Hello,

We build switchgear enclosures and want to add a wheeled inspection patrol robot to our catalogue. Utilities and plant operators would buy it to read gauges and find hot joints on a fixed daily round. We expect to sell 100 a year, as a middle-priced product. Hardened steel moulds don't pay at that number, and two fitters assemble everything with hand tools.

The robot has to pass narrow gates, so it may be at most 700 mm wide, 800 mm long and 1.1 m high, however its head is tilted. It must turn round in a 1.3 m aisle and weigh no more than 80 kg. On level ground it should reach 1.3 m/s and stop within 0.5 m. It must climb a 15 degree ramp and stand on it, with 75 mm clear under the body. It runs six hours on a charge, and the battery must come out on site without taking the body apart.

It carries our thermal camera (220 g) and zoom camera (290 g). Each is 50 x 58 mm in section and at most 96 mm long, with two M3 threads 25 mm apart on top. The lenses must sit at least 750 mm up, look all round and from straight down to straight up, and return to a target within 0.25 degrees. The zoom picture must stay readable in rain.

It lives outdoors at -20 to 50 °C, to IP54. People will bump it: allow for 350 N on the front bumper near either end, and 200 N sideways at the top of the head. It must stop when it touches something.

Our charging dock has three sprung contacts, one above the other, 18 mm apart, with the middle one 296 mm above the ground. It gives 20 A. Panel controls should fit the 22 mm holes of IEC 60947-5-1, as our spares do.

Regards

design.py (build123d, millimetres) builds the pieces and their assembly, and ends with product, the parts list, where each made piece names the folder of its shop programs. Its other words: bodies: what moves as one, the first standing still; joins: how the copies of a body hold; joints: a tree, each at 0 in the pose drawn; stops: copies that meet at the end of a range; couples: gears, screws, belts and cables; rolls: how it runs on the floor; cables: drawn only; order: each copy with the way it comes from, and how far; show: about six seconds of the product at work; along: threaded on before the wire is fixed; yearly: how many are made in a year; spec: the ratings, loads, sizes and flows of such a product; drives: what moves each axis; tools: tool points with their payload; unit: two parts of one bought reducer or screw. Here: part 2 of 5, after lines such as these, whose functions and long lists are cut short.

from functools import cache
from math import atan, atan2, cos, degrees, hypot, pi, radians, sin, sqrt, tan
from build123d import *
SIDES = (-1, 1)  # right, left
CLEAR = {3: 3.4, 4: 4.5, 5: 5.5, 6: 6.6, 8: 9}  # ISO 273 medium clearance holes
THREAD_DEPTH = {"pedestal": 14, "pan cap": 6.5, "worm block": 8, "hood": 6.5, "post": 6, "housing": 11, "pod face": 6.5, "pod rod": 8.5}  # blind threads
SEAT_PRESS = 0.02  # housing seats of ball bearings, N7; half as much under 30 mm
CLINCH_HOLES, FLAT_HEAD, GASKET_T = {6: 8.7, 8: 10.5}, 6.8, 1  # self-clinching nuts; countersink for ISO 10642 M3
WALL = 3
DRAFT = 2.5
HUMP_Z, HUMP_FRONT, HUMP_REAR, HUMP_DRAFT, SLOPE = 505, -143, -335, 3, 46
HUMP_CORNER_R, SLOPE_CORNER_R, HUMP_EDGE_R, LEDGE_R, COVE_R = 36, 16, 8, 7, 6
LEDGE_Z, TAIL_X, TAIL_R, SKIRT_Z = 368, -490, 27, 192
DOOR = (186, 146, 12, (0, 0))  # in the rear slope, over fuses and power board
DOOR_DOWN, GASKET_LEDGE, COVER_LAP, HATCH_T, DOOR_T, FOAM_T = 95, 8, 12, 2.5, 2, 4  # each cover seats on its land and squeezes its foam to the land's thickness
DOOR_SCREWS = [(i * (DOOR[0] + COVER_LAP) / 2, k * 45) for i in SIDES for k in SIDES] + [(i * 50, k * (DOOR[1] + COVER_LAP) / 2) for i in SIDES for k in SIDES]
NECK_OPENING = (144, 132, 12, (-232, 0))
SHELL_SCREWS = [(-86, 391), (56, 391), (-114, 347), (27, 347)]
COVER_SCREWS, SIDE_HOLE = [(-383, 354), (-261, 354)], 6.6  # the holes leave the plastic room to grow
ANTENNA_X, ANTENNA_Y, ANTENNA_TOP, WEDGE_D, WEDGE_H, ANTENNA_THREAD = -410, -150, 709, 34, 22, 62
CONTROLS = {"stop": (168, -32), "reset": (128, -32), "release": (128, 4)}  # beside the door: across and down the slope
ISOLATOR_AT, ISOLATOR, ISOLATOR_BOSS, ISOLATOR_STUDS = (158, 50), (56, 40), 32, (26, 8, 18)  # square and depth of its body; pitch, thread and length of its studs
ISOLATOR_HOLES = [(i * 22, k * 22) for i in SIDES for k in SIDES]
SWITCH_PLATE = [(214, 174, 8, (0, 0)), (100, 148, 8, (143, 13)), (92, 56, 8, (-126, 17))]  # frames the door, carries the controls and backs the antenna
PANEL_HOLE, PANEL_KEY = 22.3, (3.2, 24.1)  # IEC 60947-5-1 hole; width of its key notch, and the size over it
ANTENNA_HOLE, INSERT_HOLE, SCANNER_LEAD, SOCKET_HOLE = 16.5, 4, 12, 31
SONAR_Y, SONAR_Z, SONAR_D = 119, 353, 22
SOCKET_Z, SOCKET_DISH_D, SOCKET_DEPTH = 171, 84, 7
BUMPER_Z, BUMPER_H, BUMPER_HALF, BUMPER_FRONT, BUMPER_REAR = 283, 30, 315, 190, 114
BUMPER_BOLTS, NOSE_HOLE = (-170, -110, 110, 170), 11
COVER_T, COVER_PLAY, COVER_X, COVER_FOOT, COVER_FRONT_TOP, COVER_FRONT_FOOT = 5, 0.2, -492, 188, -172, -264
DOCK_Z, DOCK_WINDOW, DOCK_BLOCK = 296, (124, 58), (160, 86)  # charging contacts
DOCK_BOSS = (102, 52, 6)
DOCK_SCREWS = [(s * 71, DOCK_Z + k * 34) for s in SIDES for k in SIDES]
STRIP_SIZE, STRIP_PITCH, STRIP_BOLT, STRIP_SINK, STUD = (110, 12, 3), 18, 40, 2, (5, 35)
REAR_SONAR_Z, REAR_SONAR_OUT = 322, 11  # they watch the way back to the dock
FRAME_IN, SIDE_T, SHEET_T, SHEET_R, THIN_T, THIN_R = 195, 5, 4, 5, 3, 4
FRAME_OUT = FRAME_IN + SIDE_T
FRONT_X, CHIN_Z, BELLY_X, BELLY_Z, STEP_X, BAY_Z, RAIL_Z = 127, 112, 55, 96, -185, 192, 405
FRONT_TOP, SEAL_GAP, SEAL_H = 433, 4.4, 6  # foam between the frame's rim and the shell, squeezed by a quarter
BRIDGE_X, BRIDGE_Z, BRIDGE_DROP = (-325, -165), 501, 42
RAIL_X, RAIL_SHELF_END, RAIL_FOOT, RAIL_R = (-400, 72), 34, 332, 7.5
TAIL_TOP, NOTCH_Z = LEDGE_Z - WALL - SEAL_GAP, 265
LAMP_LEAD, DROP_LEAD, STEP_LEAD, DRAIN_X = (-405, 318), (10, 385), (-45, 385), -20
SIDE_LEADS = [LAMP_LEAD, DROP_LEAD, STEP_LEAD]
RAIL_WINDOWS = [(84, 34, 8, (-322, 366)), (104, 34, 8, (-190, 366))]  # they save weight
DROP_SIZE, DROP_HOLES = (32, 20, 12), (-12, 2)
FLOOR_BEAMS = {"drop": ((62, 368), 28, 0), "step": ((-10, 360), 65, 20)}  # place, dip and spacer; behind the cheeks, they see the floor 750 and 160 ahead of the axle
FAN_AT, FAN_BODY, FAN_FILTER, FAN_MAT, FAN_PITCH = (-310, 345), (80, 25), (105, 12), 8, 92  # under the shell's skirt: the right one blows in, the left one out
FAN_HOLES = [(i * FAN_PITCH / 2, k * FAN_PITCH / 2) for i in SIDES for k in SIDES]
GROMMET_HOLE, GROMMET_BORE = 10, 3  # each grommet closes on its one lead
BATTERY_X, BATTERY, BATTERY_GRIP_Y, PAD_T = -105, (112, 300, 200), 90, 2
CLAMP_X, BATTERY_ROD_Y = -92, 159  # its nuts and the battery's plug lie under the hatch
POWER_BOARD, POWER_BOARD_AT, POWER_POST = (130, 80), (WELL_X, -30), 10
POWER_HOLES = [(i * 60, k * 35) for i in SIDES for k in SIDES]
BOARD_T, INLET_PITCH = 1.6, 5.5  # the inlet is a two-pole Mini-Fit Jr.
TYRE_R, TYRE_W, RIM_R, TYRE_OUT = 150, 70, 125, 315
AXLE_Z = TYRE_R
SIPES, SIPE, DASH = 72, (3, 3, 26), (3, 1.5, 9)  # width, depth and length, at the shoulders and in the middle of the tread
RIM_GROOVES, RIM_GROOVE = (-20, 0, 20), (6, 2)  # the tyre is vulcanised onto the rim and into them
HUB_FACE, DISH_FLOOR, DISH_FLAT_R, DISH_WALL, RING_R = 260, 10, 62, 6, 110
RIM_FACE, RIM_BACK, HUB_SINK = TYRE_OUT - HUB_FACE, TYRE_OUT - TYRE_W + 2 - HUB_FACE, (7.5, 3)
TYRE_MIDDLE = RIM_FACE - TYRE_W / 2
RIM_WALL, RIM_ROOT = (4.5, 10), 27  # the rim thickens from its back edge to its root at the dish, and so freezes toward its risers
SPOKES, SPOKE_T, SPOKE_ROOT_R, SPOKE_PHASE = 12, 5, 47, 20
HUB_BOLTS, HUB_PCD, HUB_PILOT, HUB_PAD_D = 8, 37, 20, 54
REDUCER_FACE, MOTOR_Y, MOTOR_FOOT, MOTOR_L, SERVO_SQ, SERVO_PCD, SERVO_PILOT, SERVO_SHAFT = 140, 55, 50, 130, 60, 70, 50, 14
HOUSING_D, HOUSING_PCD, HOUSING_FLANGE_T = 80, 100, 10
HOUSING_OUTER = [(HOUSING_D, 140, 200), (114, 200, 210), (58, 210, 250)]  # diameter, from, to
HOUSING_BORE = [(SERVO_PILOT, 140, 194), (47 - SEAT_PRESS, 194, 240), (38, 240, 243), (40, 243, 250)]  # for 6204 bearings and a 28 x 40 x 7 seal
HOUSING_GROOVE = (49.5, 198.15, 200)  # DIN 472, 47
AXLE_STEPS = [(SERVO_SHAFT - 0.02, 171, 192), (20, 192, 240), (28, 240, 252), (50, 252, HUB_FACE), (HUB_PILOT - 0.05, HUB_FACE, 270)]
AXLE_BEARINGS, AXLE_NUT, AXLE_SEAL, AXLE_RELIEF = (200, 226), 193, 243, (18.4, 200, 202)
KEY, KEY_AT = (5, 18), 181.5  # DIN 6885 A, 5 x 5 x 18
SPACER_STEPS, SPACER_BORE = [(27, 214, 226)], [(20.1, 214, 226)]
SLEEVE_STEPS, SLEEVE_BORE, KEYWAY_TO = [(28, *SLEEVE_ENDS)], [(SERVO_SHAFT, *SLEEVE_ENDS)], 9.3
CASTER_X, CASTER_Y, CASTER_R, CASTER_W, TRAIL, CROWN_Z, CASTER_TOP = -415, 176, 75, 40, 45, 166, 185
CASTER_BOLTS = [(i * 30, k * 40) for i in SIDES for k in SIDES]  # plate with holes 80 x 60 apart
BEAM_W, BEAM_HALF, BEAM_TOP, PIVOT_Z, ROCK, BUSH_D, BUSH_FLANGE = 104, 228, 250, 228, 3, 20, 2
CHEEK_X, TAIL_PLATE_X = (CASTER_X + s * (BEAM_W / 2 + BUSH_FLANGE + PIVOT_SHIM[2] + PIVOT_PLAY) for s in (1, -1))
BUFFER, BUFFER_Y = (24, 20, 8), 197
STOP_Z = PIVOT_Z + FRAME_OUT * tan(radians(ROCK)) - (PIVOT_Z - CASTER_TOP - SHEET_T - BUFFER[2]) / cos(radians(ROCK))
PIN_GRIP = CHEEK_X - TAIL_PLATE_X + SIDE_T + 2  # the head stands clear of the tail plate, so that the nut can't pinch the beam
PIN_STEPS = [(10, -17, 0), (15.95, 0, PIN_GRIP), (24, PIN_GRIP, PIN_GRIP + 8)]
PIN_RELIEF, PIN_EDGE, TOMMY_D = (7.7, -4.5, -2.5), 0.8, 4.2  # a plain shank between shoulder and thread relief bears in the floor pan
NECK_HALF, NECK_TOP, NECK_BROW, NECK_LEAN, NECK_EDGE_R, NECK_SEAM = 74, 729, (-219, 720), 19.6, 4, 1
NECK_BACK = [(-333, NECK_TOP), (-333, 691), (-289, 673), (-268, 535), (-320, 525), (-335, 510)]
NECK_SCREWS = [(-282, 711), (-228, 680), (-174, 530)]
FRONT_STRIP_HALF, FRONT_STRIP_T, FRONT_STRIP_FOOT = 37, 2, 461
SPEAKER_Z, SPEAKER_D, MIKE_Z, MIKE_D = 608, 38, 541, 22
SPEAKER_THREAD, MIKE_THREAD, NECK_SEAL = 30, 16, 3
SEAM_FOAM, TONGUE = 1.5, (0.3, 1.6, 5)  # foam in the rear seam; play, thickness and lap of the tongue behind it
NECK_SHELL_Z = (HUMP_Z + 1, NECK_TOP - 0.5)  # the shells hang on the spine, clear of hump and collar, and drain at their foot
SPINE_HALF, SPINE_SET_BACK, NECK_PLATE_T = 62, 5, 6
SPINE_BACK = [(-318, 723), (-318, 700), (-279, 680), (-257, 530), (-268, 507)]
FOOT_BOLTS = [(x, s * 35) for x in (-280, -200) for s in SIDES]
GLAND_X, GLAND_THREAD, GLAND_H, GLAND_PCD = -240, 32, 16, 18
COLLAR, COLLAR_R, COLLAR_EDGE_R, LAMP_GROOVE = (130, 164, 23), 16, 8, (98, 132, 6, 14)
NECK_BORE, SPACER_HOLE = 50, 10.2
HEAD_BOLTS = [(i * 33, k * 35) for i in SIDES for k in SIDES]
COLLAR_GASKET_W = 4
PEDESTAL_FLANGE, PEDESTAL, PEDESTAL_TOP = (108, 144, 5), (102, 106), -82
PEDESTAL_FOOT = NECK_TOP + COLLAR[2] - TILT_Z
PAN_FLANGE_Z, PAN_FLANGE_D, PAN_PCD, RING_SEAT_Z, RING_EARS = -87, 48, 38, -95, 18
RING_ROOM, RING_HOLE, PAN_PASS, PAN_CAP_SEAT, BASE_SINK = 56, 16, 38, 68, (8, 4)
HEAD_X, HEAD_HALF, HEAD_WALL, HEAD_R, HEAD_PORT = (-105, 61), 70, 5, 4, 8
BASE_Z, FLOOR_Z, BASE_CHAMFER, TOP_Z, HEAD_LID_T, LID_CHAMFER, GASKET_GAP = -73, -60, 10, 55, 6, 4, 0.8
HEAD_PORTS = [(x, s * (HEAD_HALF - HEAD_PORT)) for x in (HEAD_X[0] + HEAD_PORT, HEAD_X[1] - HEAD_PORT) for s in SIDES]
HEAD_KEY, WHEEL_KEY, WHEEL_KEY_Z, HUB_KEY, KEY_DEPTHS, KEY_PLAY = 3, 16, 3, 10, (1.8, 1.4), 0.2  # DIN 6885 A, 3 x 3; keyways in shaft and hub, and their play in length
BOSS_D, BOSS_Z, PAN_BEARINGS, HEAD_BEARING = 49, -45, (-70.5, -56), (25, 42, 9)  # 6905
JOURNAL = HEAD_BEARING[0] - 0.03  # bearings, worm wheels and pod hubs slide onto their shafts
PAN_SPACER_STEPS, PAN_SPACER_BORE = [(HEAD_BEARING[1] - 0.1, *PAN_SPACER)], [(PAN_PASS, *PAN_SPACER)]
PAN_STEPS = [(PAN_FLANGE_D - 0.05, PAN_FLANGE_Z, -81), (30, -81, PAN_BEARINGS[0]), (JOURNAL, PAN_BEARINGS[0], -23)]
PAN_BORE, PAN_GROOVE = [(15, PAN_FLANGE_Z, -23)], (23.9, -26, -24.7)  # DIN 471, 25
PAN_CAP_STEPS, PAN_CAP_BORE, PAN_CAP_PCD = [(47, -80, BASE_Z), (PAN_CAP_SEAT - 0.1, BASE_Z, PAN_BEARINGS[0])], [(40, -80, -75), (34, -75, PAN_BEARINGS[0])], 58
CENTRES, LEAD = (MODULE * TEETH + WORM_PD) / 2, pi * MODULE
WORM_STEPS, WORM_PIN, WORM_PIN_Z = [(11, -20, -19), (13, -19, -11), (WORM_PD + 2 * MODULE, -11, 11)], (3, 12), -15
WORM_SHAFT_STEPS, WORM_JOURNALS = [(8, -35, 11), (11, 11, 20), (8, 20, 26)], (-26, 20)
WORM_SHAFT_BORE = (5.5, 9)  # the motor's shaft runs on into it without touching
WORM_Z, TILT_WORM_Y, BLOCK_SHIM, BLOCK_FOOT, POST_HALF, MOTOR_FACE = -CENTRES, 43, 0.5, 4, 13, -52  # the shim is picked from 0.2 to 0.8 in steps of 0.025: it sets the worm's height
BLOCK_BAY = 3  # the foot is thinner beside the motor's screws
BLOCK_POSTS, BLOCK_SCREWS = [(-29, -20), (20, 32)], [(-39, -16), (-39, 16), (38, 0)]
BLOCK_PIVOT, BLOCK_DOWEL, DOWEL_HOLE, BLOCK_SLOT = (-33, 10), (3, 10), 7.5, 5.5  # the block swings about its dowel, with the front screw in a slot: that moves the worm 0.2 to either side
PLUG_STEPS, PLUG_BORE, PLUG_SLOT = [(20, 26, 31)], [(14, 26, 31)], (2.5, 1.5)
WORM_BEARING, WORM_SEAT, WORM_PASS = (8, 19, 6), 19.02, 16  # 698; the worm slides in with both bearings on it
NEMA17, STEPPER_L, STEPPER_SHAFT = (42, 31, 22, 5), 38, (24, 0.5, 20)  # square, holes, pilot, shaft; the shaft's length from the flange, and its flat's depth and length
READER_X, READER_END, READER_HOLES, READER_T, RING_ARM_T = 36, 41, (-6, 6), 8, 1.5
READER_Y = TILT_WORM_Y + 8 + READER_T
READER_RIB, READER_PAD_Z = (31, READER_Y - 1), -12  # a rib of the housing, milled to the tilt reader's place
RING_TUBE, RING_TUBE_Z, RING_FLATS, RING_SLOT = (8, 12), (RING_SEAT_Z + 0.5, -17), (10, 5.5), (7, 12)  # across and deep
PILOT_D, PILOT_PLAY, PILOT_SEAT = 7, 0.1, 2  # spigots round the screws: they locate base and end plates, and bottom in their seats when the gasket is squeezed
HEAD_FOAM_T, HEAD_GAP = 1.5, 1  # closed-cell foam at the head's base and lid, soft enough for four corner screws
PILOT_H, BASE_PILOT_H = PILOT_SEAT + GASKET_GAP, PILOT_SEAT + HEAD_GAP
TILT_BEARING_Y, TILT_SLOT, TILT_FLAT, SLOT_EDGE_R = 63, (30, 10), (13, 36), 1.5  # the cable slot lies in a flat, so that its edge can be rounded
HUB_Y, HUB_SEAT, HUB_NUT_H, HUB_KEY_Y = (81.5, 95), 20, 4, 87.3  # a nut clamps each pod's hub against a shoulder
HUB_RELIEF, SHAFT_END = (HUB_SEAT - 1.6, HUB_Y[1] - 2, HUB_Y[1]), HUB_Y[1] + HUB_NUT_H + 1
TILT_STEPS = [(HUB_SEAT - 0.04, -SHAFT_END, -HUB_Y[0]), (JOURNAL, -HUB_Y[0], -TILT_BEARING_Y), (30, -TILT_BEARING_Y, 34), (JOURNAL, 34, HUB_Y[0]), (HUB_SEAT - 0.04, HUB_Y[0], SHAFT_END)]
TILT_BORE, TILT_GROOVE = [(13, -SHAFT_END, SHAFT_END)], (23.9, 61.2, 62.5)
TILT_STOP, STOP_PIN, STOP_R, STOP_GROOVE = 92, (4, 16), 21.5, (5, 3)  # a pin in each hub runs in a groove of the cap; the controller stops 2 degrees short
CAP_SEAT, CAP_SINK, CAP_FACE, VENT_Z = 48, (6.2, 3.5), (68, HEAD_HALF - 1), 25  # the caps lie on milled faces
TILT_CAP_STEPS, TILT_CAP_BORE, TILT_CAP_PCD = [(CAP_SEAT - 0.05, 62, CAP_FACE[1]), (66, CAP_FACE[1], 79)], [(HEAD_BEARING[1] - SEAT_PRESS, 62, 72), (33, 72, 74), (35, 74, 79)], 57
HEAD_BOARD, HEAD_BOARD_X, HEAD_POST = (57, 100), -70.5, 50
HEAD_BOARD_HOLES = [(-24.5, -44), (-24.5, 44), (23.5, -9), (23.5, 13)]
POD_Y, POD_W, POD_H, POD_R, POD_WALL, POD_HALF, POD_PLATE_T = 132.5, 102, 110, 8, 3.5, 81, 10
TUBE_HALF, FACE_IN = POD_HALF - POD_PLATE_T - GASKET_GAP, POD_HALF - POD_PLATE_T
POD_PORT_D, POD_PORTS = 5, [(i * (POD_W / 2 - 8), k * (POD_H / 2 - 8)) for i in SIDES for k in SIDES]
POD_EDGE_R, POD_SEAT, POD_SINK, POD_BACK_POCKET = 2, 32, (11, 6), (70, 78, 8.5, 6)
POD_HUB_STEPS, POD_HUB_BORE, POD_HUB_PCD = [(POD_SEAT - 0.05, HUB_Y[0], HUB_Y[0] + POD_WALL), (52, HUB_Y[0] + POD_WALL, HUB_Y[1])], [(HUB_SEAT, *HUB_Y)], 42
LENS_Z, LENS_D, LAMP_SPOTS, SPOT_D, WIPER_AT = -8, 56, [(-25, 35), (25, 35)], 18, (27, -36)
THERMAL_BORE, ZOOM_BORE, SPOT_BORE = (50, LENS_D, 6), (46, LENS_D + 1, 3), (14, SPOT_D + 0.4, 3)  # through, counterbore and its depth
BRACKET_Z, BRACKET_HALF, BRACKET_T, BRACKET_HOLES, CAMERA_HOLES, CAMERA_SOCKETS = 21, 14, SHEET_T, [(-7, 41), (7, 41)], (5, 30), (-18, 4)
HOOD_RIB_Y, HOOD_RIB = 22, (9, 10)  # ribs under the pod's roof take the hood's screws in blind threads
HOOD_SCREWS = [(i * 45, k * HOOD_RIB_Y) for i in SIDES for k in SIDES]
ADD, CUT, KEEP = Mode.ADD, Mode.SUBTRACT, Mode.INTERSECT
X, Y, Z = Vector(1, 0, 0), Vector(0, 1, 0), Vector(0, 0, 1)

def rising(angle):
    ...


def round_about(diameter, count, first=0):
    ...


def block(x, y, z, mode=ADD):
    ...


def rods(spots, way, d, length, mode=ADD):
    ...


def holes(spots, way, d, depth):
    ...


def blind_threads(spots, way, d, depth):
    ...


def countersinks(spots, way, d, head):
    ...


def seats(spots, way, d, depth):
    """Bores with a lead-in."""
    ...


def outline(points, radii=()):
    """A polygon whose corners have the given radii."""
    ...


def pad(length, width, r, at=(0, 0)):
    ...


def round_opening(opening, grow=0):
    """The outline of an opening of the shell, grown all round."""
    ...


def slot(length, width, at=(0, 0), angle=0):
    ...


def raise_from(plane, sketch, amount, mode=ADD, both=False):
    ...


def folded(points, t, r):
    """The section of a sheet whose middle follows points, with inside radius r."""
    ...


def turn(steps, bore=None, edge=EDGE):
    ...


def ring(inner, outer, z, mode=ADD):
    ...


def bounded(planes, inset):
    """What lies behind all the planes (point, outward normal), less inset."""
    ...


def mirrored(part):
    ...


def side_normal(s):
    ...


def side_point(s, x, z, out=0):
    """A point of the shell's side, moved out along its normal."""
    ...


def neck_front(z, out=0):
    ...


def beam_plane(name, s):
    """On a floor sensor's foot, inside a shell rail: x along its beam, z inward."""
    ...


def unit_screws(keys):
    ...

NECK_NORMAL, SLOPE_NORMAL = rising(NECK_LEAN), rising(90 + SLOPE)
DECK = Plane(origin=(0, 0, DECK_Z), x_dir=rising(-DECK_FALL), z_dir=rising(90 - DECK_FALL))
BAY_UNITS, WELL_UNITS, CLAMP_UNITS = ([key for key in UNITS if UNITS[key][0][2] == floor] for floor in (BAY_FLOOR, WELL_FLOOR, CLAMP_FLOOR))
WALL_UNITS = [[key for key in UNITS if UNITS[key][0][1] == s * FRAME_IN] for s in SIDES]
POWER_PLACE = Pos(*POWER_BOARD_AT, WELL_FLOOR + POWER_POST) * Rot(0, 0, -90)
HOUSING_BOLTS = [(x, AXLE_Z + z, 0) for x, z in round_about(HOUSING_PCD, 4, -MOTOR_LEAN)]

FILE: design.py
def make_switch_plate():
    down = (HUMP_REAR - ANTENNA_X) / cos(radians(SLOPE)) - DOOR_DOWN + (WALL + SHEET_T / 2) * tan(radians(SLOPE))
    with BuildPart() as plate:  # bonded under the slope
        for field in SWITCH_PLATE:
            raise_from(Plane.XY, pad(*field), SHEET_T)
        raise_from(Plane.XY, round_opening(DOOR, -GASKET_LEDGE), SHEET_T, CUT)
        holes([(x, y, 0) for x, y in DOOR_SCREWS], Z, 4, SHEET_T)
        holes([(x, y, 0) for x, y in CONTROLS.values()], Z, PANEL_HOLE, SHEET_T)
        for x, y in CONTROLS.values():
            block((x - PANEL_KEY[0] / 2, x + PANEL_KEY[0] / 2), (y, y + PANEL_HOLE / 2 - PANEL_KEY[1]), (0, SHEET_T), CUT)
        holes([(*ISOLATOR_AT, 0)], Z, ISOLATOR_BOSS + 0.5, SHEET_T)
        holes([(ISOLATOR_AT[0] + x, ISOLATOR_AT[1] + y, 0) for x, y in ISOLATOR_HOLES], Z, CLEAR[4], SHEET_T)
        raise_from(Plane.XY, pad(ANTENNA_HOLE + 0.5, 29, 8, (ANTENNA_Y, down)), SHEET_T, CUT)
    return plate.part


def make_contact_block():
    depth = TAIL_PLATE_X - SIDE_T - COVER_X
    with BuildPart() as insulator:
        raise_from(Plane.XY, pad(*DOCK_BLOCK, 6), depth)
        raise_from(Plane.XY, pad(*DOCK_BOSS[:2], 5), -DOCK_BOSS[2])
        for k in (-1, 0, 1):
            raise_from(Plane.XY.offset(depth), pad(STRIP_SIZE[0] + 0.6, STRIP_SIZE[1] + 0.6, 3.5, (0, k * STRIP_PITCH)), -STRIP_SINK, CUT)
            holes([(s * STRIP_BOLT, k * STRIP_PITCH, depth) for s in SIDES], -Z, CLEAR[STUD[0]], depth + DOCK_BOSS[2])
        holes([(y, z - DOCK_Z, 0) for y, z in DOCK_SCREWS], Z, CLEAR[4], depth)
    return insulator.part


def make_charging_strip():
    with BuildPart() as strip:  # two brass studs are screwed and soldered into it
        raise_from(Plane.XY, pad(*STRIP_SIZE[:2], 4), STRIP_SIZE[2])
        holes([(s * STRIP_BOLT, 0, 0) for s in SIDES], Z, STUD[0], STRIP_SIZE[2])
    return strip.part


# ------------------------------------------------------------------ frame
def roof(inset, front):
    """The corners of deck, hump, slope and ledge, inset from the shell's outside, from x = front back to the tail."""
    planes = [(DECK.origin, DECK.z_dir), ((HUMP_FRONT, 0, HUMP_Z), rising(HUMP_DRAFT)), ((0, 0, HUMP_Z), Z), ((HUMP_REAR, 0, HUMP_Z), SLOPE_NORMAL), ((0, 0, LEDGE_Z), Z)]
    lines = [(1, 0, front), *[(normal.X, normal.Z, normal.dot(Vector(point)) - inset) for point, normal in planes], (1, 0, TAIL_PLATE_X - SIDE_T - 4)]
    return [((c * e - b * f) / (a * e - b * d), (a * f - c * d) / (a * e - b * d)) for (a, b, c), (d, e, f) in zip(lines, lines[1:])]


def roof_radii(inset):
    return [0, COVE_R + inset, HUMP_EDGE_R - inset, HUMP_EDGE_R - inset, 0, 0]


def make_side_seal():
    low, high, front = WALL + SEAL_GAP, WALL + SEAL_GAP - SEAL_H, FRONT_X + 0.5
    with BuildPart() as seal:
        raise_from(Plane.XY, outline(roof(low, front) + roof(high, front)[::-1], roof_radii(low) + roof_radii(high)[::-1]), SIDE_T)
    return seal.part


def make_end_seal():
    with BuildPart() as seal:
        block((-SIDE_T / 2, SIDE_T / 2), (-FRAME_IN, FRAME_IN), (0, SEAL_H))
    return seal.part


def make_well_cover():
    with BuildPart() as cover:  # keeps the casters' spray out, and carries what has a fuse
        block((TAIL_PLATE_X, CHEEK_X), (-FRAME_IN, FRAME_IN), (0, THIN_T))
        holes([(at.X, at.Y, 0) for at in unit_screws(WELL_UNITS)], Z, 4, THIN_T)
        holes([(at.X, at.Y, 0) for at in ((POWER_PLACE * Pos(x, y)).position for x, y in POWER_HOLES)], Z, 3, THIN_T)
    return cover.part


def make_side_plate():
    front, top = FRONT_X - 3, WALL + SEAL_GAP
    below = [(TAIL_PLATE_X - SIDE_T - 4, NOTCH_Z), (CASTER_X - 14, NOTCH_Z), (CASTER_X - 10, STOP_Z), (CASTER_X + 10, STOP_Z), (CASTER_X + 14, NOTCH_Z),
             (CHEEK_X, NOTCH_Z), (CHEEK_X, BAY_Z), (STEP_X - 4, BAY_Z), (STEP_X - 4, BELLY_Z - 4), (BELLY_X, BELLY_Z - 4), (front, CHIN_Z - 4)]
    with BuildPart() as plate:
        raise_from(Plane.XY, outline(roof(top, front) + below, roof_radii(top) + [3] * len(below)), SIDE_T)
        holes([(0, AXLE_Z, 0)], Z, HOUSING_D + 0.4, SIDE_T)
        holes(HOUSING_BOLTS, Z, CLINCH_HOLES[6], SIDE_T)
        holes([(at.X, at.Z, 0) for at in unit_screws(WALL_UNITS[0])], Z, 4, SIDE_T)
        holes([(*at, 0) for at in SIDE_LEADS], Z, GROMMET_HOLE, SIDE_T)
        raise_from(Plane.XY, pad(FAN_BODY[0] + 1, FAN_BODY[0] + 1, 5, FAN_AT), SIDE_T, CUT)
        holes([(FAN_AT[0] + x, FAN_AT[1] + z, 0) for x, z in FAN_HOLES], Z, CLEAR[4], SIDE_T)
    return plate.part


def make_floor_pan():
    h = SHEET_T / 2
    path = [(FRONT_X - h, FRONT_TOP), (FRONT_X - h, CHIN_Z + h), (BELLY_X, BELLY_Z + h), (STEP_X + h, BELLY_Z + h), (STEP_X + h, BAY_Z + h), (CHEEK_X + h, BAY_Z + h), (CHEEK_X + h, NOTCH_Z + 20)]
    with BuildPart() as floor:
        raise_from(Plane.XZ, folded(path, SHEET_T, SHEET_R), FRAME_IN, both=True)
        holes([(FRONT_X, s * SONAR_Y, SONAR_Z) for s in SIDES], -X, 18.5, SHEET_T)
        holes([(FRONT_X, 0, SOCKET_Z)], -X, 30.5, SHEET_T)
        holes([(FRONT_X, y, BUMPER_Z) for y in BUMPER_BOLTS], -X, CLEAR[6], SHEET_T)
        holes([(FRONT_X, 0, BUMPER_Z)], -X, GROMMET_HOLE, SHEET_T)
        holes([(CHEEK_X, 0, PIVOT_Z)], X, 10.5, SHEET_T)
        holes(unit_screws(BAY_UNITS), -Z, 4, SHEET_T)
        holes([(CLAMP_X, s * BATTERY_ROD_Y, BELLY_Z) for s in SIDES], Z, CLEAR[6], SHEET_T)
        holes([(DRAIN_X, 0, BELLY_Z)], Z, 12, SHEET_T)
    return floor.part


def make_tail_plate():
    points = [(FRAME_IN, TAIL_TOP), (-FRAME_IN, TAIL_TOP), (-FRAME_IN, NOTCH_Z), (-40, PIVOT_Z - 24), (40, PIVOT_Z - 24), (FRAME_IN, NOTCH_Z)]
    with BuildPart() as plate:
        raise_from(Plane.XY, outline(points, [0, 0, 0, 20, 20]), SIDE_T)
        raise_from(Plane.XY, pad(DOCK_BOSS[0] + 1, DOCK_BOSS[1] + 1, 5, (0, DOCK_Z)), SIDE_T, CUT)
        holes([(s * SONAR_Y, REAR_SONAR_Z, 0) for s in SIDES], Z, 18.5, SIDE_T)
        holes([(0, PIVOT_Z, 0)], Z, 16.3, SIDE_T)
        holes([(y, z, 0) for y, z in DOCK_SCREWS], Z, 4, SIDE_T)
    return plate.part


def make_bridge():
    h = SHEET_T / 2
    path = [(BRIDGE_X[0] + h, BRIDGE_Z - BRIDGE_DROP), (BRIDGE_X[0] + h, BRIDGE_Z - h), (BRIDGE_X[1] - h, BRIDGE_Z - h), (BRIDGE_X[1] - h, BRIDGE_Z - BRIDGE_DROP)]
    with BuildPart() as bridge:
        raise_from(Plane.XZ, folded(path, SHEET_T, SHEET_R), FRAME_IN, both=True)
        holes([(x, y, BRIDGE_Z) for x, y in FOOT_BOLTS], -Z, CLINCH_HOLES[8], SHEET_T)
        holes([(GLAND_X, 0, BRIDGE_Z)], -Z, GLAND_THREAD + 14, SHEET_T)
    return bridge.part


def beam_screws(s, names=FLOOR_BEAMS):
    return [beam_plane(name, s).from_local_coords((x, 0, -SIDE_T - FLOOR_BEAMS[name][2])) for name in names for x in DROP_HOLES]


@cache
def make_right_shell_rail():
    shelf = RAIL_Z + SIDE_T / 2
    knee, foot = (side_point(-1, 0, z + (WALL + SIDE_T / 2) * sin(radians(DRAFT)), -WALL - SIDE_T / 2) for z in (shelf, RAIL_FOOT))
    with BuildPart() as rail:
        raise_from(Plane.YZ.offset(RAIL_X[0]), folded([(-FRAME_OUT, knee.Z), (knee.Y, knee.Z), (foot.Y, foot.Z)], SIDE_T, RAIL_R), RAIL_X[1] - RAIL_X[0])
        raise_from(Plane.XY.offset(RAIL_Z - 10), pad(80, 48, 4, (RAIL_SHELF_END + 40, -FRAME_OUT)), 20, CUT)  # clears the nose cover
        holes([side_point(-1, x, z, -WALL) for x, z in SHELL_SCREWS + COVER_SCREWS], -side_normal(-1), 5, SIDE_T)
        holes(beam_screws(-1), -side_normal(-1), CLEAR[3], SIDE_T)
        countersinks(beam_screws(-1), -side_normal(-1), CLEAR[3], FLAT_HEAD)
        for *size, at in RAIL_WINDOWS:
            raise_from(Plane(origin=side_point(-1, *at, -WALL), x_dir=X, z_dir=side_normal(-1)), pad(*size), -SIDE_T, CUT)
    return rail.part


def make_left_shell_rail():
    return mirrored(make_right_shell_rail())


def make_battery_tray():
    half, h = BATTERY[0] / 2 + THIN_R + THIN_T / 2, THIN_T / 2
    with BuildPart() as tray:
        raise_from(Plane.XZ, folded([(-half, 30), (-half, h), (half, h), (half, 30)], THIN_T, THIN_R), BATTERY[1] / 2, both=True)
    return tray.part


def make_battery_pad():
    with BuildPart() as sheet:
        raise_from(Plane.XY, pad(BATTERY[0] - 2, BATTERY[1] - 4, 5), PAD_T)
    return sheet.part


def make_battery_clamp():
    h = THIN_T / 2
    with BuildPart() as clamp:
        raise_from(Plane.XZ, folded([(-22, 22), (-22, h), (22, h), (22, 22)], THIN_T, THIN_R), BATTERY_ROD_Y + 8, both=True)
        holes([(0, s * BATTERY_ROD_Y, 0) for s in SIDES], Z, CLEAR[6], THIN_T)
        holes([(0, at.Y, 0) for at in unit_screws(CLAMP_UNITS)], Z, 4, THIN_T)
    return clamp.part


def make_caster_beam():
    half, z = (BEAM_W - SHEET_T) / 2, CASTER_TOP + SHEET_T / 2 - PIVOT_Z
    with BuildPart() as beam:
        raise_from(Plane.XZ, folded([(-half, BEAM_TOP - PIVOT_Z), (-half, z), (half, z), (half, BEAM_TOP - PIVOT_Z)], SHEET_T, SHEET_R), BEAM_HALF, both=True)
        holes([(-BEAM_W, 0, 0)], X, BUSH_D, 2 * BEAM_W)
        holes([(x, s * CASTER_Y + y, CASTER_TOP - PIVOT_Z) for x, y in CASTER_BOLTS for s in SIDES], Z, CLEAR[8], SHEET_T)
    return beam.part


def make_pivot_pin():
    with BuildPart() as pin:
        turn(PIN_STEPS, edge=PIN_EDGE)
        ring(PIN_RELIEF[0], 11, PIN_RELIEF[1:], CUT)
        holes([(-12, 0, PIN_GRIP + 4)], X, TOMMY_D, 24)  # for a tommy bar
    return pin.part


def make_beam_buffer():
    with BuildPart() as buffer:
        raise_from(Plane.XY, pad(*BUFFER[:2], 3), BUFFER[2])
    return buffer.part


def make_power_board():
    with BuildPart() as board:
        raise_from(Plane.XY, pad(*POWER_BOARD, 2), BOARD_T)
        holes([(x, y, 0) for x, y in POWER_HOLES], Z, 3.2, BOARD_T)
    return board.part


# ------------------------------------------------------------------ drive wheels
def wheel_body(stock=0):
    """Rim, dish and ribs, solid behind; z counts from the hub's face. stock: what the casting has more on its machined faces."""
    lean, top = tan(radians(3)), Vector(RING_R + 3 - SPOKE_ROOT_R, 0, RIM_FACE - DISH_FLOOR - 1)
    knee, root = RING_R - (RIM_FACE - DISH_FLOOR) * lean, (SPOKE_ROOT_R, 0, DISH_FLOOR)
    flanks = [((SPOKE_ROOT_R, s * SPOKE_T / 2, DISH_FLOOR), Y * s + Vector(-top.Z / top.X, 0, 1) * tan(radians(2))) for s in SIDES]
    spoke = bounded([*flanks, (root, Vector(-top.Z, 0, top.X)), ((RING_R + 3, 0, 0), X), ((0, 0, DISH_FLOOR - 2), -Z)], 0)
    points = [(0, DISH_FLOOR), (knee, DISH_FLOOR), (RING_R + stock * lean, RIM_FACE + stock), (RIM_R + stock, RIM_FACE + stock), (RIM_R + 1.7 * stock, RIM_BACK - stock), (0, RIM_BACK - stock)]
    with BuildPart() as body:
        revolve(Plane.XZ * outline(points, [0, knee - DISH_FLAT_R - 4]), Axis.Z)
        with PolarLocations(0, SPOKES, SPOKE_PHASE):  # the ribs meet the dish without root fillets
            add(spoke)
    return body.part


def rim_bore(z):
    """The rim's inside radius at z."""
    return RIM_R - RIM_WALL[0] - (RIM_WALL[1] - RIM_WALL[0]) * (z - RIM_BACK) / (RIM_ROOT - RIM_BACK)


def wheel_hollow(stock=0):
    """The room behind the dish."""
    floor, pad_r, mouth = DISH_FLOOR - DISH_WALL, HUB_PAD_D / 2, RIM_BACK - 5
    points = [(rim_bore(mouth), mouth), (rim_bore(RIM_ROOT), RIM_ROOT), (RING_R, RIM_ROOT), (RING_R - 22, floor), (pad_r + 8, floor), (pad_r, 0), *[(pad_r - 1, -stock)] * bool(stock), (0, -stock), (0, mouth)]
    with BuildPart() as hollow:
        revolve(Plane.XZ * outline(points, [0, 3, 4, 35]), Axis.Z)
    return hollow.part


def rim_grooves(middle):
    return [(2 * (RIM_R - RIM_GROOVE[1]), middle + z - RIM_GROOVE[0] / 2, middle + z + RIM_GROOVE[0] / 2) for z in RIM_GROOVES]


def make_wheel():
    with BuildPart() as wheel:
        add(wheel_body())
        add(wheel_hollow(), mode=CUT)
        for d, low, high in rim_grooves(TYRE_MIDDLE):
            ring(d, 2 * TYRE_R, (low, high), CUT)
        holes([(0, 0, 0)], Z, HUB_PILOT, DISH_FLOOR)
        holes([(x, y, 0) for x, y in round_about(HUB_PCD, HUB_BOLTS)], Z, CLEAR[4], DISH_FLOOR)
        holes([(x, y, DISH_FLOOR) for x, y in round_about(HUB_PCD, HUB_BOLTS)], -Z, *HUB_SINK)
    return wheel.part


def make_tyre():
    half = TYRE_W / 2
    with BuildPart() as sipe:
        raise_from(Plane.YZ, slot(2 * SIPE[2], SIPE[0], angle=90), SIPE[1], both=True)
    with BuildPart() as dash:
        raise_from(Plane.YZ, slot(DASH[2], DASH[0], angle=90), DASH[1], both=True)
    with BuildPart() as tyre:
        revolve(Plane.XZ * outline([(TYRE_R, -half), (TYRE_R, half), (RIM_R, half), (RIM_R, -half)], [8, 8]), Axis.Z)
        for d, low, high in rim_grooves(0):
            ring(d, 2 * RIM_R, (low, high))
        for s in SIDES:
            with Locations((0, 0, s * half)), PolarLocations(TYRE_R, SIPES, 90 / SIPES * s):
                add(sipe.part, mode=CUT)
        with PolarLocations(TYRE_R, SIPES):
            add(dash.part, mode=CUT)
    return tyre.part


def make_axle_housing():
    flange = FRAME_OUT + HOUSING_FLANGE_T
    with BuildPart() as housing:
        turn(HOUSING_OUTER, HOUSING_BORE)
        ring(40, HOUSING_GROOVE[0], HOUSING_GROOVE[1:], CUT)
        holes([(x, y, flange) for x, y in round_about(HOUSING_PCD, 4)], -Z, CLEAR[6], HOUSING_FLANGE_T)
        holes([(x, y, flange) for x, y in round_about(SERVO_PCD, 4, 45)], -Z, CLEAR[5], flange - REDUCER_FACE)
    return housing.part


def key_outline(grow=0):
    return slot(KEY[1] + grow, KEY[0], angle=90)


def make_stub_axle():
    with BuildPart() as axle:
        turn(AXLE_STEPS)
        ring(AXLE_RELIEF[0], 21, AXLE_RELIEF[1:], CUT)
        raise_from(Plane(origin=(SERVO_SHAFT / 2 - 3, 0, KEY_AT), x_dir=Y, z_dir=X), key_outline(0.2), 5, CUT)
        holes([(x, y, HUB_FACE) for x, y in round_about(HUB_PCD, HUB_BOLTS)], -Z, 4, 8)
    return axle.part


def make_bearing_spacer():
    with BuildPart() as spacer:
        turn(SPACER_STEPS, SPACER_BORE)
    return spacer.part


def make_drive_sleeve():
    with BuildPart() as sleeve:
        turn(SLEEVE_STEPS, SLEEVE_BORE)
        block((0, KEYWAY_TO), (-KEY[0] / 2, KEY[0] / 2), SLEEVE_STEPS[0][1:], CUT)
    return sleeve.part


# ------------------------------------------------------------------ neck
def neck_profile(inset=0):
    foot = neck_front(HUMP_Z + 4)
    with BuildSketch() as profile:
        add(outline([*NECK_BACK, (NECK_BACK[-1][0], HUMP_Z), (foot.X, HUMP_Z), (foot.X, foot.Z), NECK_BROW, (NECK_BROW[0], NECK_TOP)], [0, 5, 6, 8, 22, 0, 0, 0, 0, 8]))
        if inset:
            offset(amount=-inset)
            for z, out in ((NECK_TOP - inset, inset), (HUMP_Z + inset, -inset)):
                ends = sorted(v.X for v in profile.vertices() if abs(v.Y - z) < 0.01)
                with Locations(((ends[0] + ends[-1]) / 2, z + out)):
                    Rectangle(ends[-1] - ends[0], 2 * inset)
    return profile.sketch


@cache
def make_right_neck_shell():
    with BuildPart() as shell:
        raise_from(Plane.XZ.offset(NECK_SEAM / 2), neck_profile(), NECK_HALF - NECK_SEAM / 2)
        rim = shell.faces().sort_by(Axis.Y)[0].edges()
        chamfer([e for e in rim if HUMP_Z + 0.1 < e.center().Z < NECK_TOP - 0.1], NECK_EDGE_R / 2)
        raise_from(Plane.XZ, neck_profile(WALL), NECK_HALF - WALL, CUT)
        rods([(x, -SPINE_HALF, z) for x, z in NECK_SCREWS], -Y, 16, NECK_HALF - SPINE_HALF - 1)
        holes([(x, -NECK_HALF, z) for x, z in NECK_SCREWS], Y, 10, 8)
        holes([(x, -NECK_HALF, z) for x, z in NECK_SCREWS], Y, CLEAR[4], 20)
        for z, d in ((SPEAKER_Z, SPEAKER_D), (MIKE_Z, MIKE_D)):
            holes([neck_front(z, 1)], -NECK_NORMAL, d + 1, 6)
        block((HUMP_REAR - 10, 0), (-NECK_HALF - 1, 1), NECK_SHELL_Z, KEEP)
    return shell.part


def back_band(outer, inner, top):
    """The strip between two insets of the neck's profile, along its back."""
    with BuildSketch() as band:
        add(neck_profile(outer))
        add(neck_profile(inner), mode=CUT)
        add(outline([(HUMP_REAR - 10, NECK_SHELL_Z[0]), (GLAND_X, NECK_SHELL_Z[0]), (GLAND_X, top), (HUMP_REAR - 10, top)]), mode=KEEP)
    return band.sketch


def make_left_neck_shell():
    play, t, lap = TONGUE
    top = NECK_TOP - NECK_PLATE_T - 1
    with BuildPart() as shell:
        add(mirrored(make_right_neck_shell()))
        raise_from(Plane.XZ.offset(-NECK_SEAM / 2), back_band(WALL - 1, WALL + play + t, top), -lap)
        raise_from(Plane.XZ.offset(-NECK_SEAM / 2), back_band(WALL + play, WALL + play + t, top), NECK_SEAM + lap)
    return shell.part


def make_seam_seal():
    with BuildPart() as seal:
        raise_from(Plane.XY, back_band(0, WALL, NECK_SHELL_Z[1]), SEAM_FOAM)
    return seal.part


def make_neck_strip():
    h = FRONT_STRIP_T / 2
    top, knee = neck_front(NECK_BROW[1] - 2, h), neck_front(HUMP_Z - 6, h)
    foot = (knee.X + (knee.Z - FRONT_STRIP_FOOT) * tan(radians(HUMP_DRAFT)), FRONT_STRIP_FOOT)
    with BuildPart() as strip:
        raise_from(Plane.XZ, folded([(top.X, top.Z), (knee.X, knee.Z), foot], FRONT_STRIP_T, 2.5), FRONT_STRIP_HALF, both=True)
        for z, d in ((SPEAKER_Z, SPEAKER_THREAD), (MIKE_Z, MIKE_THREAD)):  # speaker and microphone hold the strip; the shells slide in behind it
            holes([neck_front(z, -1)], NECK_NORMAL, d + 0.5, 5)
    return strip.part

def make_neck_spine():
    half, h = SPINE_HALF - SHEET_T / 2, SHEET_T / 2
    web = Plane(origin=neck_front(HUMP_Z - 60, -SPINE_SET_BACK), x_dir=NECK_NORMAL, z_dir=rising(90 + NECK_LEAN))
    with BuildPart() as spine:
        raise_from(web, folded([(-160, -half), (-h, -half), (-h, half), (-160, half)], SHEET_T, SHEET_R), 380)
        low, high = (neck_front(z, -SPINE_SET_BACK - SHEET_T - SHEET_R - 2) for z in (SPINE_BACK[-1][1] + 5.5, SPINE_BACK[0][1] - 1))
        low += NECK_NORMAL * ((SPINE_BACK[-1][1] - low.Z) / NECK_NORMAL.Z)
        fronts = [low + NECK_NORMAL * 30, high + NECK_NORMAL * 30]
        side = [*SPINE_BACK, (low.X, low.Z), *[(p.X, p.Z) for p in fronts], (high.X, high.Z), (high.X - 14, SPINE_BACK[0][1])]
        raise_from(Plane.XZ, outline(side, [0, 5, 8, 8]), NECK_HALF, KEEP, both=True)
        holes([(x, -NECK_HALF, z) for x, z in NECK_SCREWS], Y, 4, 2 * NECK_HALF)
        holes([neck_front(SPEAKER_Z)], -NECK_NORMAL, SPEAKER_THREAD + 0.5, 12)
        holes([neck_front(MIKE_Z)], -NECK_NORMAL, MIKE_THREAD + 0.5, 12)
    return spine.part


def foot_outline(grow=0):
    return round_opening(NECK_OPENING, grow - 2)


def make_neck_seal():
    with BuildPart() as seal:  # between the neck's foot and the shell
        raise_from(Plane.XY, foot_outline(NECK_SEAL), WALL)
        raise_from(Plane.XY, foot_outline(), WALL, CUT)
    return seal.part


def make_neck_foot():
    with BuildPart() as plate:
        raise_from(Plane.XY, foot_outline(), NECK_PLATE_T)
        holes([(x, y, 0) for x, y in FOOT_BOLTS], Z, CLEAR[8], NECK_PLATE_T)
        holes([(GLAND_X, 0, 0)], Z, GLAND_THREAD + 0.5, NECK_PLATE_T)
    return plate.part


def make_neck_top():
    with BuildPart() as plate:
        raise_from(Plane.XY, pad(96, 2 * SPINE_HALF + 10, 5), NECK_PLATE_T)
        holes([(x, y, 0) for x, y in HEAD_BOLTS], Z, CLEAR[6], NECK_PLATE_T)
        holes([(0, 0, 0)], Z, NECK_BORE, NECK_PLATE_T)
    return plate.part


def collar_groove():
    length, width, gap, _ = LAMP_GROOVE
    with BuildSketch() as groove:
        RectangleRounded(length, width, 14)
        RectangleRounded(length - 2 * gap - 1, width - 2 * gap - 1, 14 - gap - 0.5, mode=CUT)
        with Locations((-length / 4 - 8, 0)):
            Rectangle(length / 2 - 20, gap + 0.5)
        fillet([v for v in groove.vertices() if abs(v.Y) < gap and v.X < -length / 2 + 2 * gap], 1)
    return groove.sketch


def make_lamp_collar():
    height = COLLAR[2] - GASKET_GAP
    with BuildPart() as collar:
        raise_from(Plane.XY, pad(*COLLAR[:2], COLLAR_R), height)
        fillet(collar.edges().filter_by(Plane.XY), COLLAR_EDGE_R)
        raise_from(Plane.XY.offset(height), collar_groove(), -LAMP_GROOVE[3], CUT)
        holes([(0, 0, 0)], Z, NECK_BORE, height)
        holes([(x, y, 0) for x, y in HEAD_BOLTS], Z, SPACER_HOLE, height)
    return collar.part


def make_collar_gasket():
    length, width, _ = PEDESTAL_FLANGE
    with BuildPart() as gasket:  # keeps rain from the lamp and the slip ring
        raise_from(Plane.XY, pad(length, width, 3), GASKET_T)
        raise_from(Plane.XY, pad(length - 2 * COLLAR_GASKET_W, width - 2 * COLLAR_GASKET_W, 6), GASKET_T, CUT)
    return gasket.part


# ------------------------------------------------------------------ pan and tilt head
def make_pedestal():
    foot = Plane.XY.offset(PEDESTAL_FOOT)
    with BuildPart() as pedestal:
        raise_from(foot, pad(*PEDESTAL_FLANGE[:2], 3), PEDESTAL_FLANGE[2])
        raise_from(foot, pad(*PEDESTAL, 3), PEDESTAL_TOP - PEDESTAL_FOOT)
        seats([(0, 0, PEDESTAL_TOP)], -Z, PAN_FLANGE_D, PEDESTAL_TOP - PAN_FLANGE_Z)
        holes([(0, 0, RING_SEAT_Z)], -Z, RING_ROOM, 30)
        holes([(0, 0, RING_SEAT_Z)], Z, RING_HOLE, 10)
        holes([(x, y, RING_SEAT_Z) for x, y in round_about(PAN_PCD, 4, 45)], Z, CLEAR[4], 10)
        holes([(s * RING_EARS, 0, RING_SEAT_Z) for s in SIDES], Z, 3, 10)
        blind_threads([(x, y, PEDESTAL_FOOT) for x, y in HEAD_BOLTS], Z, 6, THREAD_DEPTH["pedestal"])
    return pedestal.part


def head_key(d, z, length, grow=0):
    """A key in a shaft of diameter d, on +x; grown, it is the keyway."""
    with BuildPart() as key:
        raise_from(Plane(origin=(d / 2 - KEY_DEPTHS[0], 0, z), x_dir=Z, z_dir=X), slot(length + grow, HEAD_KEY), HEAD_KEY)
    return key.part


def hub_keyway(bore):
    d, low, high = bore[0]
    block((0, d / 2 + KEY_DEPTHS[1]), (-HEAD_KEY / 2, HEAD_KEY / 2), (low, high), CUT)


def make_pan_shaft():
    with BuildPart() as shaft:
        turn(PAN_STEPS, PAN_BORE)
        ring(PAN_GROOVE[0], 26, PAN_GROOVE[1:], CUT)
        add(head_key(JOURNAL, WORM_Z + WHEEL_KEY_Z, WHEEL_KEY, KEY_PLAY), mode=CUT)
        holes([(x, y, PAN_FLANGE_Z) for x, y in round_about(PAN_PCD, 4, 45)], Z, 4, 6)
    return shaft.part


def make_pan_spacer():
    with BuildPart() as spacer:
        turn(PAN_SPACER_STEPS, PAN_SPACER_BORE, 0.3)
    return spacer.part


def make_pan_seal_cap():
    with BuildPart() as cap:
        turn(PAN_CAP_STEPS, PAN_CAP_BORE)
        holes([(x, y, BASE_Z) for x, y in round_about(PAN_CAP_PCD, 6, 30)], Z, CLEAR[3], 3)
    return cap.part


def head_outline(r=HEAD_R):
    return pad(HEAD_X[1] - HEAD_X[0], 2 * HEAD_HALF, r, (sum(HEAD_X) / 2, 0))


def head_bevel(z, way):
    """The head's four sides, leaning in at 45 degrees from height z."""
    return bounded([((HEAD_X[1], 0, z), X + Z * way), ((HEAD_X[0], 0, z), Z * way - X), *[((0, s * HEAD_HALF, z), Y * s + Z * way) for s in SIDES]], 0)


def ported_room(length, width, ports, at=(0, 0), boss=5.5):
    """The inside of an extruded tube with a screw port in each corner."""
    with BuildSketch() as room:
        with Locations(at):
            Rectangle(length, width)
        for x, y in ports:
            with Locations((x + (boss if x > at[0] else -boss), y + (boss if y > at[1] else -boss))):
                RectangleRounded(4 * boss, 4 * boss, boss - 1, mode=CUT)
        fillet([v for v in room.vertices() if abs(abs(v.X - at[0]) - length / 2) < 0.01 or abs(abs(v.Y - at[1]) - width / 2) < 0.01], 1)
    return room.sketch


def head_wall():
    with BuildSketch() as wall:
        add(head_outline())
        add(ported_room(HEAD_X[1] - HEAD_X[0] - 2 * HEAD_WALL, 2 * (HEAD_HALF - HEAD_WALL), HEAD_PORTS, (sum(HEAD_X) / 2, 0)), mode=CUT)
    return wall.sketch


def head_section():
    x, y = READER_RIB
    with BuildSketch() as section:
        add(head_wall())
        add(outline([(x, y), (HEAD_X[1] - HEAD_PORT, y), (HEAD_X[1] - HEAD_PORT, HEAD_HALF - 1), (x, HEAD_HALF - 1)], [1]))
    return section.sketch


def reader_pad():
    """What a 12 mm cutter takes from the rib."""
    return slot(32, 12, (READER_END - 10, READER_Y - 6))


def under_worm_blocks(spots):
    return [(x, y + k, FLOOR_Z) for k in (-CENTRES, TILT_WORM_Y) for x, y in spots]


def head_posts():
    return [(HEAD_BOARD_X + x, y, FLOOR_Z) for x, y in HEAD_BOARD_HOLES]


def make_head_base():
    with BuildPart() as base:
        raise_from(Plane.XY.offset(BASE_Z), head_outline(), FLOOR_Z - BASE_Z)
        add(head_bevel(BASE_Z + BASE_CHAMFER, -1), mode=KEEP)
        rods([(0, 0, FLOOR_Z)], Z, BOSS_D, BOSS_Z - FLOOR_Z)
        holes([(0, 0, BASE_Z)], Z, PAN_PASS, 40)
        seats([(0, 0, BASE_Z)], Z, PAN_CAP_SEAT, PAN_BEARINGS[0] - BASE_Z)
        seats([(0, 0, PAN_BEARINGS[0])], Z, HEAD_BEARING[1] - SEAT_PRESS, PAN_BEARINGS[1] + HEAD_BEARING[2] - PAN_BEARINGS[0])
        blind_threads([(x, y, PAN_BEARINGS[0]) for x, y in round_about(PAN_CAP_PCD, 6, 30)], Z, 3, THREAD_DEPTH["pan cap"])
        blind_threads(under_worm_blocks(BLOCK_SCREWS), -Z, 4, THREAD_DEPTH["worm block"])
        holes(under_worm_blocks([BLOCK_PIVOT]), -Z, BLOCK_DOWEL[0], DOWEL_HOLE)
        blind_threads(head_posts() + [(READER_X, y, FLOOR_Z) for y in READER_HOLES], -Z, 3, THREAD_DEPTH["post"])
        rods([(x, y, FLOOR_Z) for x, y in HEAD_PORTS], Z, PILOT_D - PILOT_PLAY, BASE_PILOT_H)
        holes([(x, y, FLOOR_Z + BASE_PILOT_H) for x, y in HEAD_PORTS], -Z, CLEAR[4], 20)
        holes([(x, y, FLOOR_Z - BASE_SINK[1]) for x, y in HEAD_PORTS], -Z, BASE_SINK[0], 20)
    return base.part


def make_head_housing():
    low, high = FLOOR_Z + HEAD_GAP, TOP_Z - HEAD_LID_T - HEAD_GAP
    with BuildPart() as housing:
        raise_from(Plane.XY.offset(low), head_section(), high - low)
        rods([(x, y, high) for x, y in HEAD_PORTS], Z, PILOT_D, HEAD_GAP)  # the lid stops on them
        blind_threads([(x, y, high + HEAD_GAP) for x, y in HEAD_PORTS], -Z, 4, THREAD_DEPTH["housing"])
        seats([(x, y, low) for x, y in HEAD_PORTS], Z, PILOT_D, PILOT_SEAT)
        blind_threads([(x, y, low + PILOT_SEAT) for x, y in HEAD_PORTS], Z, 4, THREAD_DEPTH["housing"])
        for s in SIDES:
            holes([(0, s * CAP_FACE[1], 0)], Y * s, CAP_FACE[0], HEAD_WALL)
            seats([(0, s * CAP_FACE[1], 0)], Y * -s, CAP_SEAT, HEAD_WALL)
        holes([(x, -HEAD_HALF, z) for x, z in round_about(TILT_CAP_PCD, 4, 45)], Y, 3, 2 * HEAD_HALF)
        raise_from(Plane.XY.offset(READER_PAD_Z), reader_pad(), TOP_Z - READER_PAD_Z, CUT)
        holes([(READER_X, READER_Y, z) for z in READER_HOLES], Y, 3, HEAD_HALF - READER_Y)
        holes([(HEAD_X[0], 0, VENT_Z)], X, 12, HEAD_WALL)  # vent
    return housing.part


def make_head_lid():
    with BuildPart() as lid:
        raise_from(Plane.XY.offset(TOP_Z), head_outline(), -HEAD_LID_T)
        add(head_bevel(TOP_Z - LID_CHAMFER, 1), mode=KEEP)
        holes([(x, y, TOP_Z) for x, y in HEAD_PORTS], -Z, CLEAR[4], HEAD_LID_T)
    return lid.part


def make_head_gasket():
    with BuildPart() as gasket:
        raise_from(Plane.XY, head_wall(), HEAD_FOAM_T)
        holes([(x, y, 0) for x, y in HEAD_PORTS], Z, PILOT_D + 0.2, HEAD_FOAM_T)
    return gasket.part


def make_worm_shaft():
    with BuildPart() as shaft:
        turn(WORM_SHAFT_STEPS)
        holes([(0, 0, WORM_SHAFT_STEPS[0][1])], Z, *WORM_SHAFT_BORE)
        holes([(-WORM_PIN[1] / 2, 0, WORM_PIN_Z)], X, *WORM_PIN)
    return shaft.part


def block_plan():
    half = NEMA17[0] / 2
    return outline([(MOTOR_FACE, -half), (-30, -half), (-30, -POST_HALF), (44, -POST_HALF), (44, POST_HALF), (-30, POST_HALF), (-30, half), (MOTOR_FACE, half)], [0, 0, 6.5, 3, 3, 6.5])


def make_worm_block():
    floor, half = FLOOR_Z + BLOCK_SHIM - WORM_Z, NEMA17[0] / 2
    with BuildPart() as carrier:
        raise_from(Plane.XY.offset(floor), block_plan(), BLOCK_FOOT)
        block((MOTOR_FACE, BLOCK_POSTS[0][0]), (-half, half), (floor + BLOCK_BAY, floor + BLOCK_FOOT), CUT)
        block((MOTOR_FACE, MOTOR_FACE + 6), (-half, half), (floor, half))
        for x in BLOCK_POSTS:
            block(x, (-POST_HALF, POST_HALF), (floor, POST_HALF))
        holes([(WORM_JOURNALS[0], 0, 0)], X, WORM_SEAT, 60)
        seats([(BLOCK_POSTS[1][1], 0, 0)], -X, PLUG_STEPS[0][0], BLOCK_POSTS[1][1] - PLUG_STEPS[0][1] + 1)
        holes([(-30, 0, 0)], X, WORM_PASS, 10)
        seats([(MOTOR_FACE, 0, 0)], X, NEMA17[2], 6)
        holes([(MOTOR_FACE, i * NEMA17[1] / 2, k * NEMA17[1] / 2) for i in SIDES for k in SIDES], X, CLEAR[3], 6)
        holes([(x, y, floor) for x, y in BLOCK_SCREWS], Z, CLEAR[4], BLOCK_FOOT)
        holes([(*BLOCK_PIVOT, floor)], Z, BLOCK_DOWEL[0], BLOCK_FOOT)
        raise_from(Plane.XY.offset(floor), slot(BLOCK_SLOT, CLEAR[4], BLOCK_SCREWS[-1], 90), BLOCK_FOOT, CUT)
    return carrier.part


def make_worm_block_shim():
    with BuildPart() as shim:
        raise_from(Plane.XY, block_plan(), BLOCK_SHIM)
        holes([(x, y, 0) for x, y in BLOCK_SCREWS], Z, CLEAR[4], BLOCK_SHIM)
        holes([(*BLOCK_PIVOT, 0)], Z, CLEAR[BLOCK_DOWEL[0]], BLOCK_SHIM)
    return shim.part


def make_worm_plug():
    with BuildPart() as plug:  # M20 x 1, preloads the worm's bearings
        turn(PLUG_STEPS, PLUG_BORE)
        block((-11, 11), (-PLUG_SLOT[0] / 2, PLUG_SLOT[0] / 2), (PLUG_STEPS[0][2] - PLUG_SLOT[1], PLUG_STEPS[0][2]), CUT)
    return plug.part


def make_tilt_shaft():
    flat, length = TILT_FLAT
    with BuildPart() as shaft:
        turn(TILT_STEPS, TILT_BORE)
        ring(TILT_GROOVE[0], 26, TILT_GROOVE[1:], CUT)
        add(head_key(JOURNAL, TILT_WORM_Y + WHEEL_KEY_Z, WHEEL_KEY, KEY_PLAY), mode=CUT)
        for s in SIDES:
            ring(HUB_RELIEF[0], HUB_SEAT + 1, [s * y for y in HUB_RELIEF[1:]], CUT)
            add(head_key(TILT_STEPS[0][0], s * HUB_KEY_Y, HUB_KEY, KEY_PLAY), mode=CUT)
        block((flat, 20), (-10, 10), (-length / 2, length / 2), CUT)
        raise_from(Plane(origin=(0, 0, 0), x_dir=Z, z_dir=X), pad(*TILT_SLOT, 4), 20, CUT)
        fillet(shaft.faces().filter_by(Axis.X).sort_by(Axis.X)[-1].inner_wires()[0].edges(), SLOT_EDGE_R)
    return shaft.part


def stop_groove():
    """The stop pin meets its ends at the ends of the tilt."""
    half = TILT_STOP - degrees((STOP_GROOVE[0] - STOP_PIN[0]) / 2 / STOP_R)
    with BuildSketch() as groove:
        with BuildLine():
            arc = CenterArc((0, 0), STOP_R, -half, 2 * half)
        SlotArc(arc, STOP_GROOVE[0])
    return groove.sketch


def make_tilt_cap():
    with BuildPart() as cap:
        turn(TILT_CAP_STEPS, TILT_CAP_BORE)
        spots = [(x, y, TILT_CAP_STEPS[1][2]) for x, y in round_about(TILT_CAP_PCD, 4, 45)]
        holes(spots, -Z, CLEAR[3], 10)
        holes(spots, -Z, *CAP_SINK)
        raise_from(Plane.XY.offset(TILT_CAP_STEPS[1][2]), stop_groove(), -STOP_GROOVE[1], CUT)
    return cap.part


def make_slip_ring_arm():
    with BuildPart() as arm:  # turns the slip ring's rotor with the head
        raise_from(Plane.XY, pad(READER_END + 4, 22, 2, (READER_END / 2 - 2, 0)), RING_ARM_T)
        block((-5, RING_TUBE[1] / 2 + 0.5), (-RING_FLATS[0] / 2 - 0.1, RING_FLATS[0] / 2 + 0.1), (0, RING_ARM_T), CUT)
        holes([(READER_X, y, 0) for y in READER_HOLES], Z, CLEAR[3], RING_ARM_T)
    return arm.part


def make_slip_ring_tube():
    top, r = RING_TUBE_Z[1], RING_TUBE[1] / 2
    with BuildPart() as tube:  # takes the slip ring's leads and its turn up through the pan shaft
        ring(*RING_TUBE, RING_TUBE_Z)
        for s in SIDES:
            block((-r, r), (s * RING_FLATS[0] / 2, s * r), (top - RING_FLATS[1], top), CUT)
        block((-r, 0), (-RING_SLOT[0] / 2, RING_SLOT[0] / 2), (top - RING_SLOT[1], top), CUT)  # the leads bend out here, under the tilt shaft
    return tube.part


def make_head_board():
    with BuildPart() as board:
        raise_from(Plane.XY, pad(*HEAD_BOARD, 2), BOARD_T)
        holes([(x, y, 0) for x, y in HEAD_BOARD_HOLES], Z, 3.2, BOARD_T)
    return board.part


# ------------------------------------------------------------------ camera pods
def pod_wall(port):
    with BuildSketch() as wall:
        RectangleRounded(POD_W, POD_H, POD_R)
        add(ported_room(POD_W - 2 * POD_WALL, POD_H - 2 * POD_WALL, POD_PORTS), mode=CUT)
        with Locations(*POD_PORTS):
            Circle(port / 2, mode=CUT)
    return wall.sketch


def pod_section():
    with BuildSketch() as section:
        add(pod_wall(POD_PORT_D))
        for s in SIDES:
            add(pad(*HOOD_RIB, 1.5, (s * HOOD_RIB_Y, (POD_H - HOOD_RIB[1]) / 2)))
    return section.sketch


def make_pod_body():
    with BuildPart() as pod:
        raise_from(Plane.YZ, pod_section(), TUBE_HALF, both=True)
        for s in SIDES:
            seats([(s * TUBE_HALF, y, z) for y, z in POD_PORTS], X * -s, PILOT_D, PILOT_SEAT)
        holes([(0, -POD_W / 2, 0)], Y, POD_SEAT, POD_WALL)
        holes([(0, -POD_W / 2, STOP_R)], Y, STOP_PIN[0] + 0.1, POD_WALL)
        spots = [(x, -POD_W / 2, z) for x, z in round_about(POD_HUB_PCD, 4, 45)]
        holes(spots, Y, CLEAR[3], POD_WALL)
        countersinks(spots, Y, CLEAR[3], FLAT_HEAD)
        blind_threads([(x, y, POD_H / 2) for x, y in HOOD_SCREWS], -Z, 4, THREAD_DEPTH["hood"])
    return pod.part


def make_pod_gasket():
    with BuildPart() as gasket:
        raise_from(Plane.XY, pod_wall(PILOT_D + 0.2), GASKET_T)
    return gasket.part


def pod_plate():
    """An end plate; z points out of the pod, y up."""
    with BuildPart() as plate:
        raise_from(Plane.XY, pad(POD_W, POD_H, POD_R), POD_PLATE_T)
        fillet(plate.faces().sort_by(Axis.Z)[-1].edges(), POD_EDGE_R)
        rods([(x, y, 0) for x, y in POD_PORTS], -Z, PILOT_D - PILOT_PLAY, PILOT_H)
    return plate.part


def pod_face():
    with BuildPart() as face:
        add(pod_plate())
        blind_threads([(x, y, -PILOT_H) for x, y in POD_PORTS], Z, 4, THREAD_DEPTH["pod rod"])
        blind_threads([(x, y, 0) for x, y in BRACKET_HOLES], Z, 3, THREAD_DEPTH["pod face"])
    return face.part


def window_seats(spots, through, d, depth):
    holes([(x, y, 0) for x, y in spots], Z, through, POD_PLATE_T)
    holes([(x, y, POD_PLATE_T) for x, y in spots], -Z, d, depth)


def make_thermal_face():
    with BuildPart() as face:
        add(pod_face())
        window_seats([(0, LENS_Z)], *THERMAL_BORE)
    return face.part


def make_zoom_face():
    with BuildPart() as face:
        add(pod_face())
        window_seats([(0, LENS_Z)], *ZOOM_BORE)
        window_seats(LAMP_SPOTS, *SPOT_BORE)
        holes([(*WIPER_AT, 0)], Z, 10, POD_PLATE_T)
    return face.part
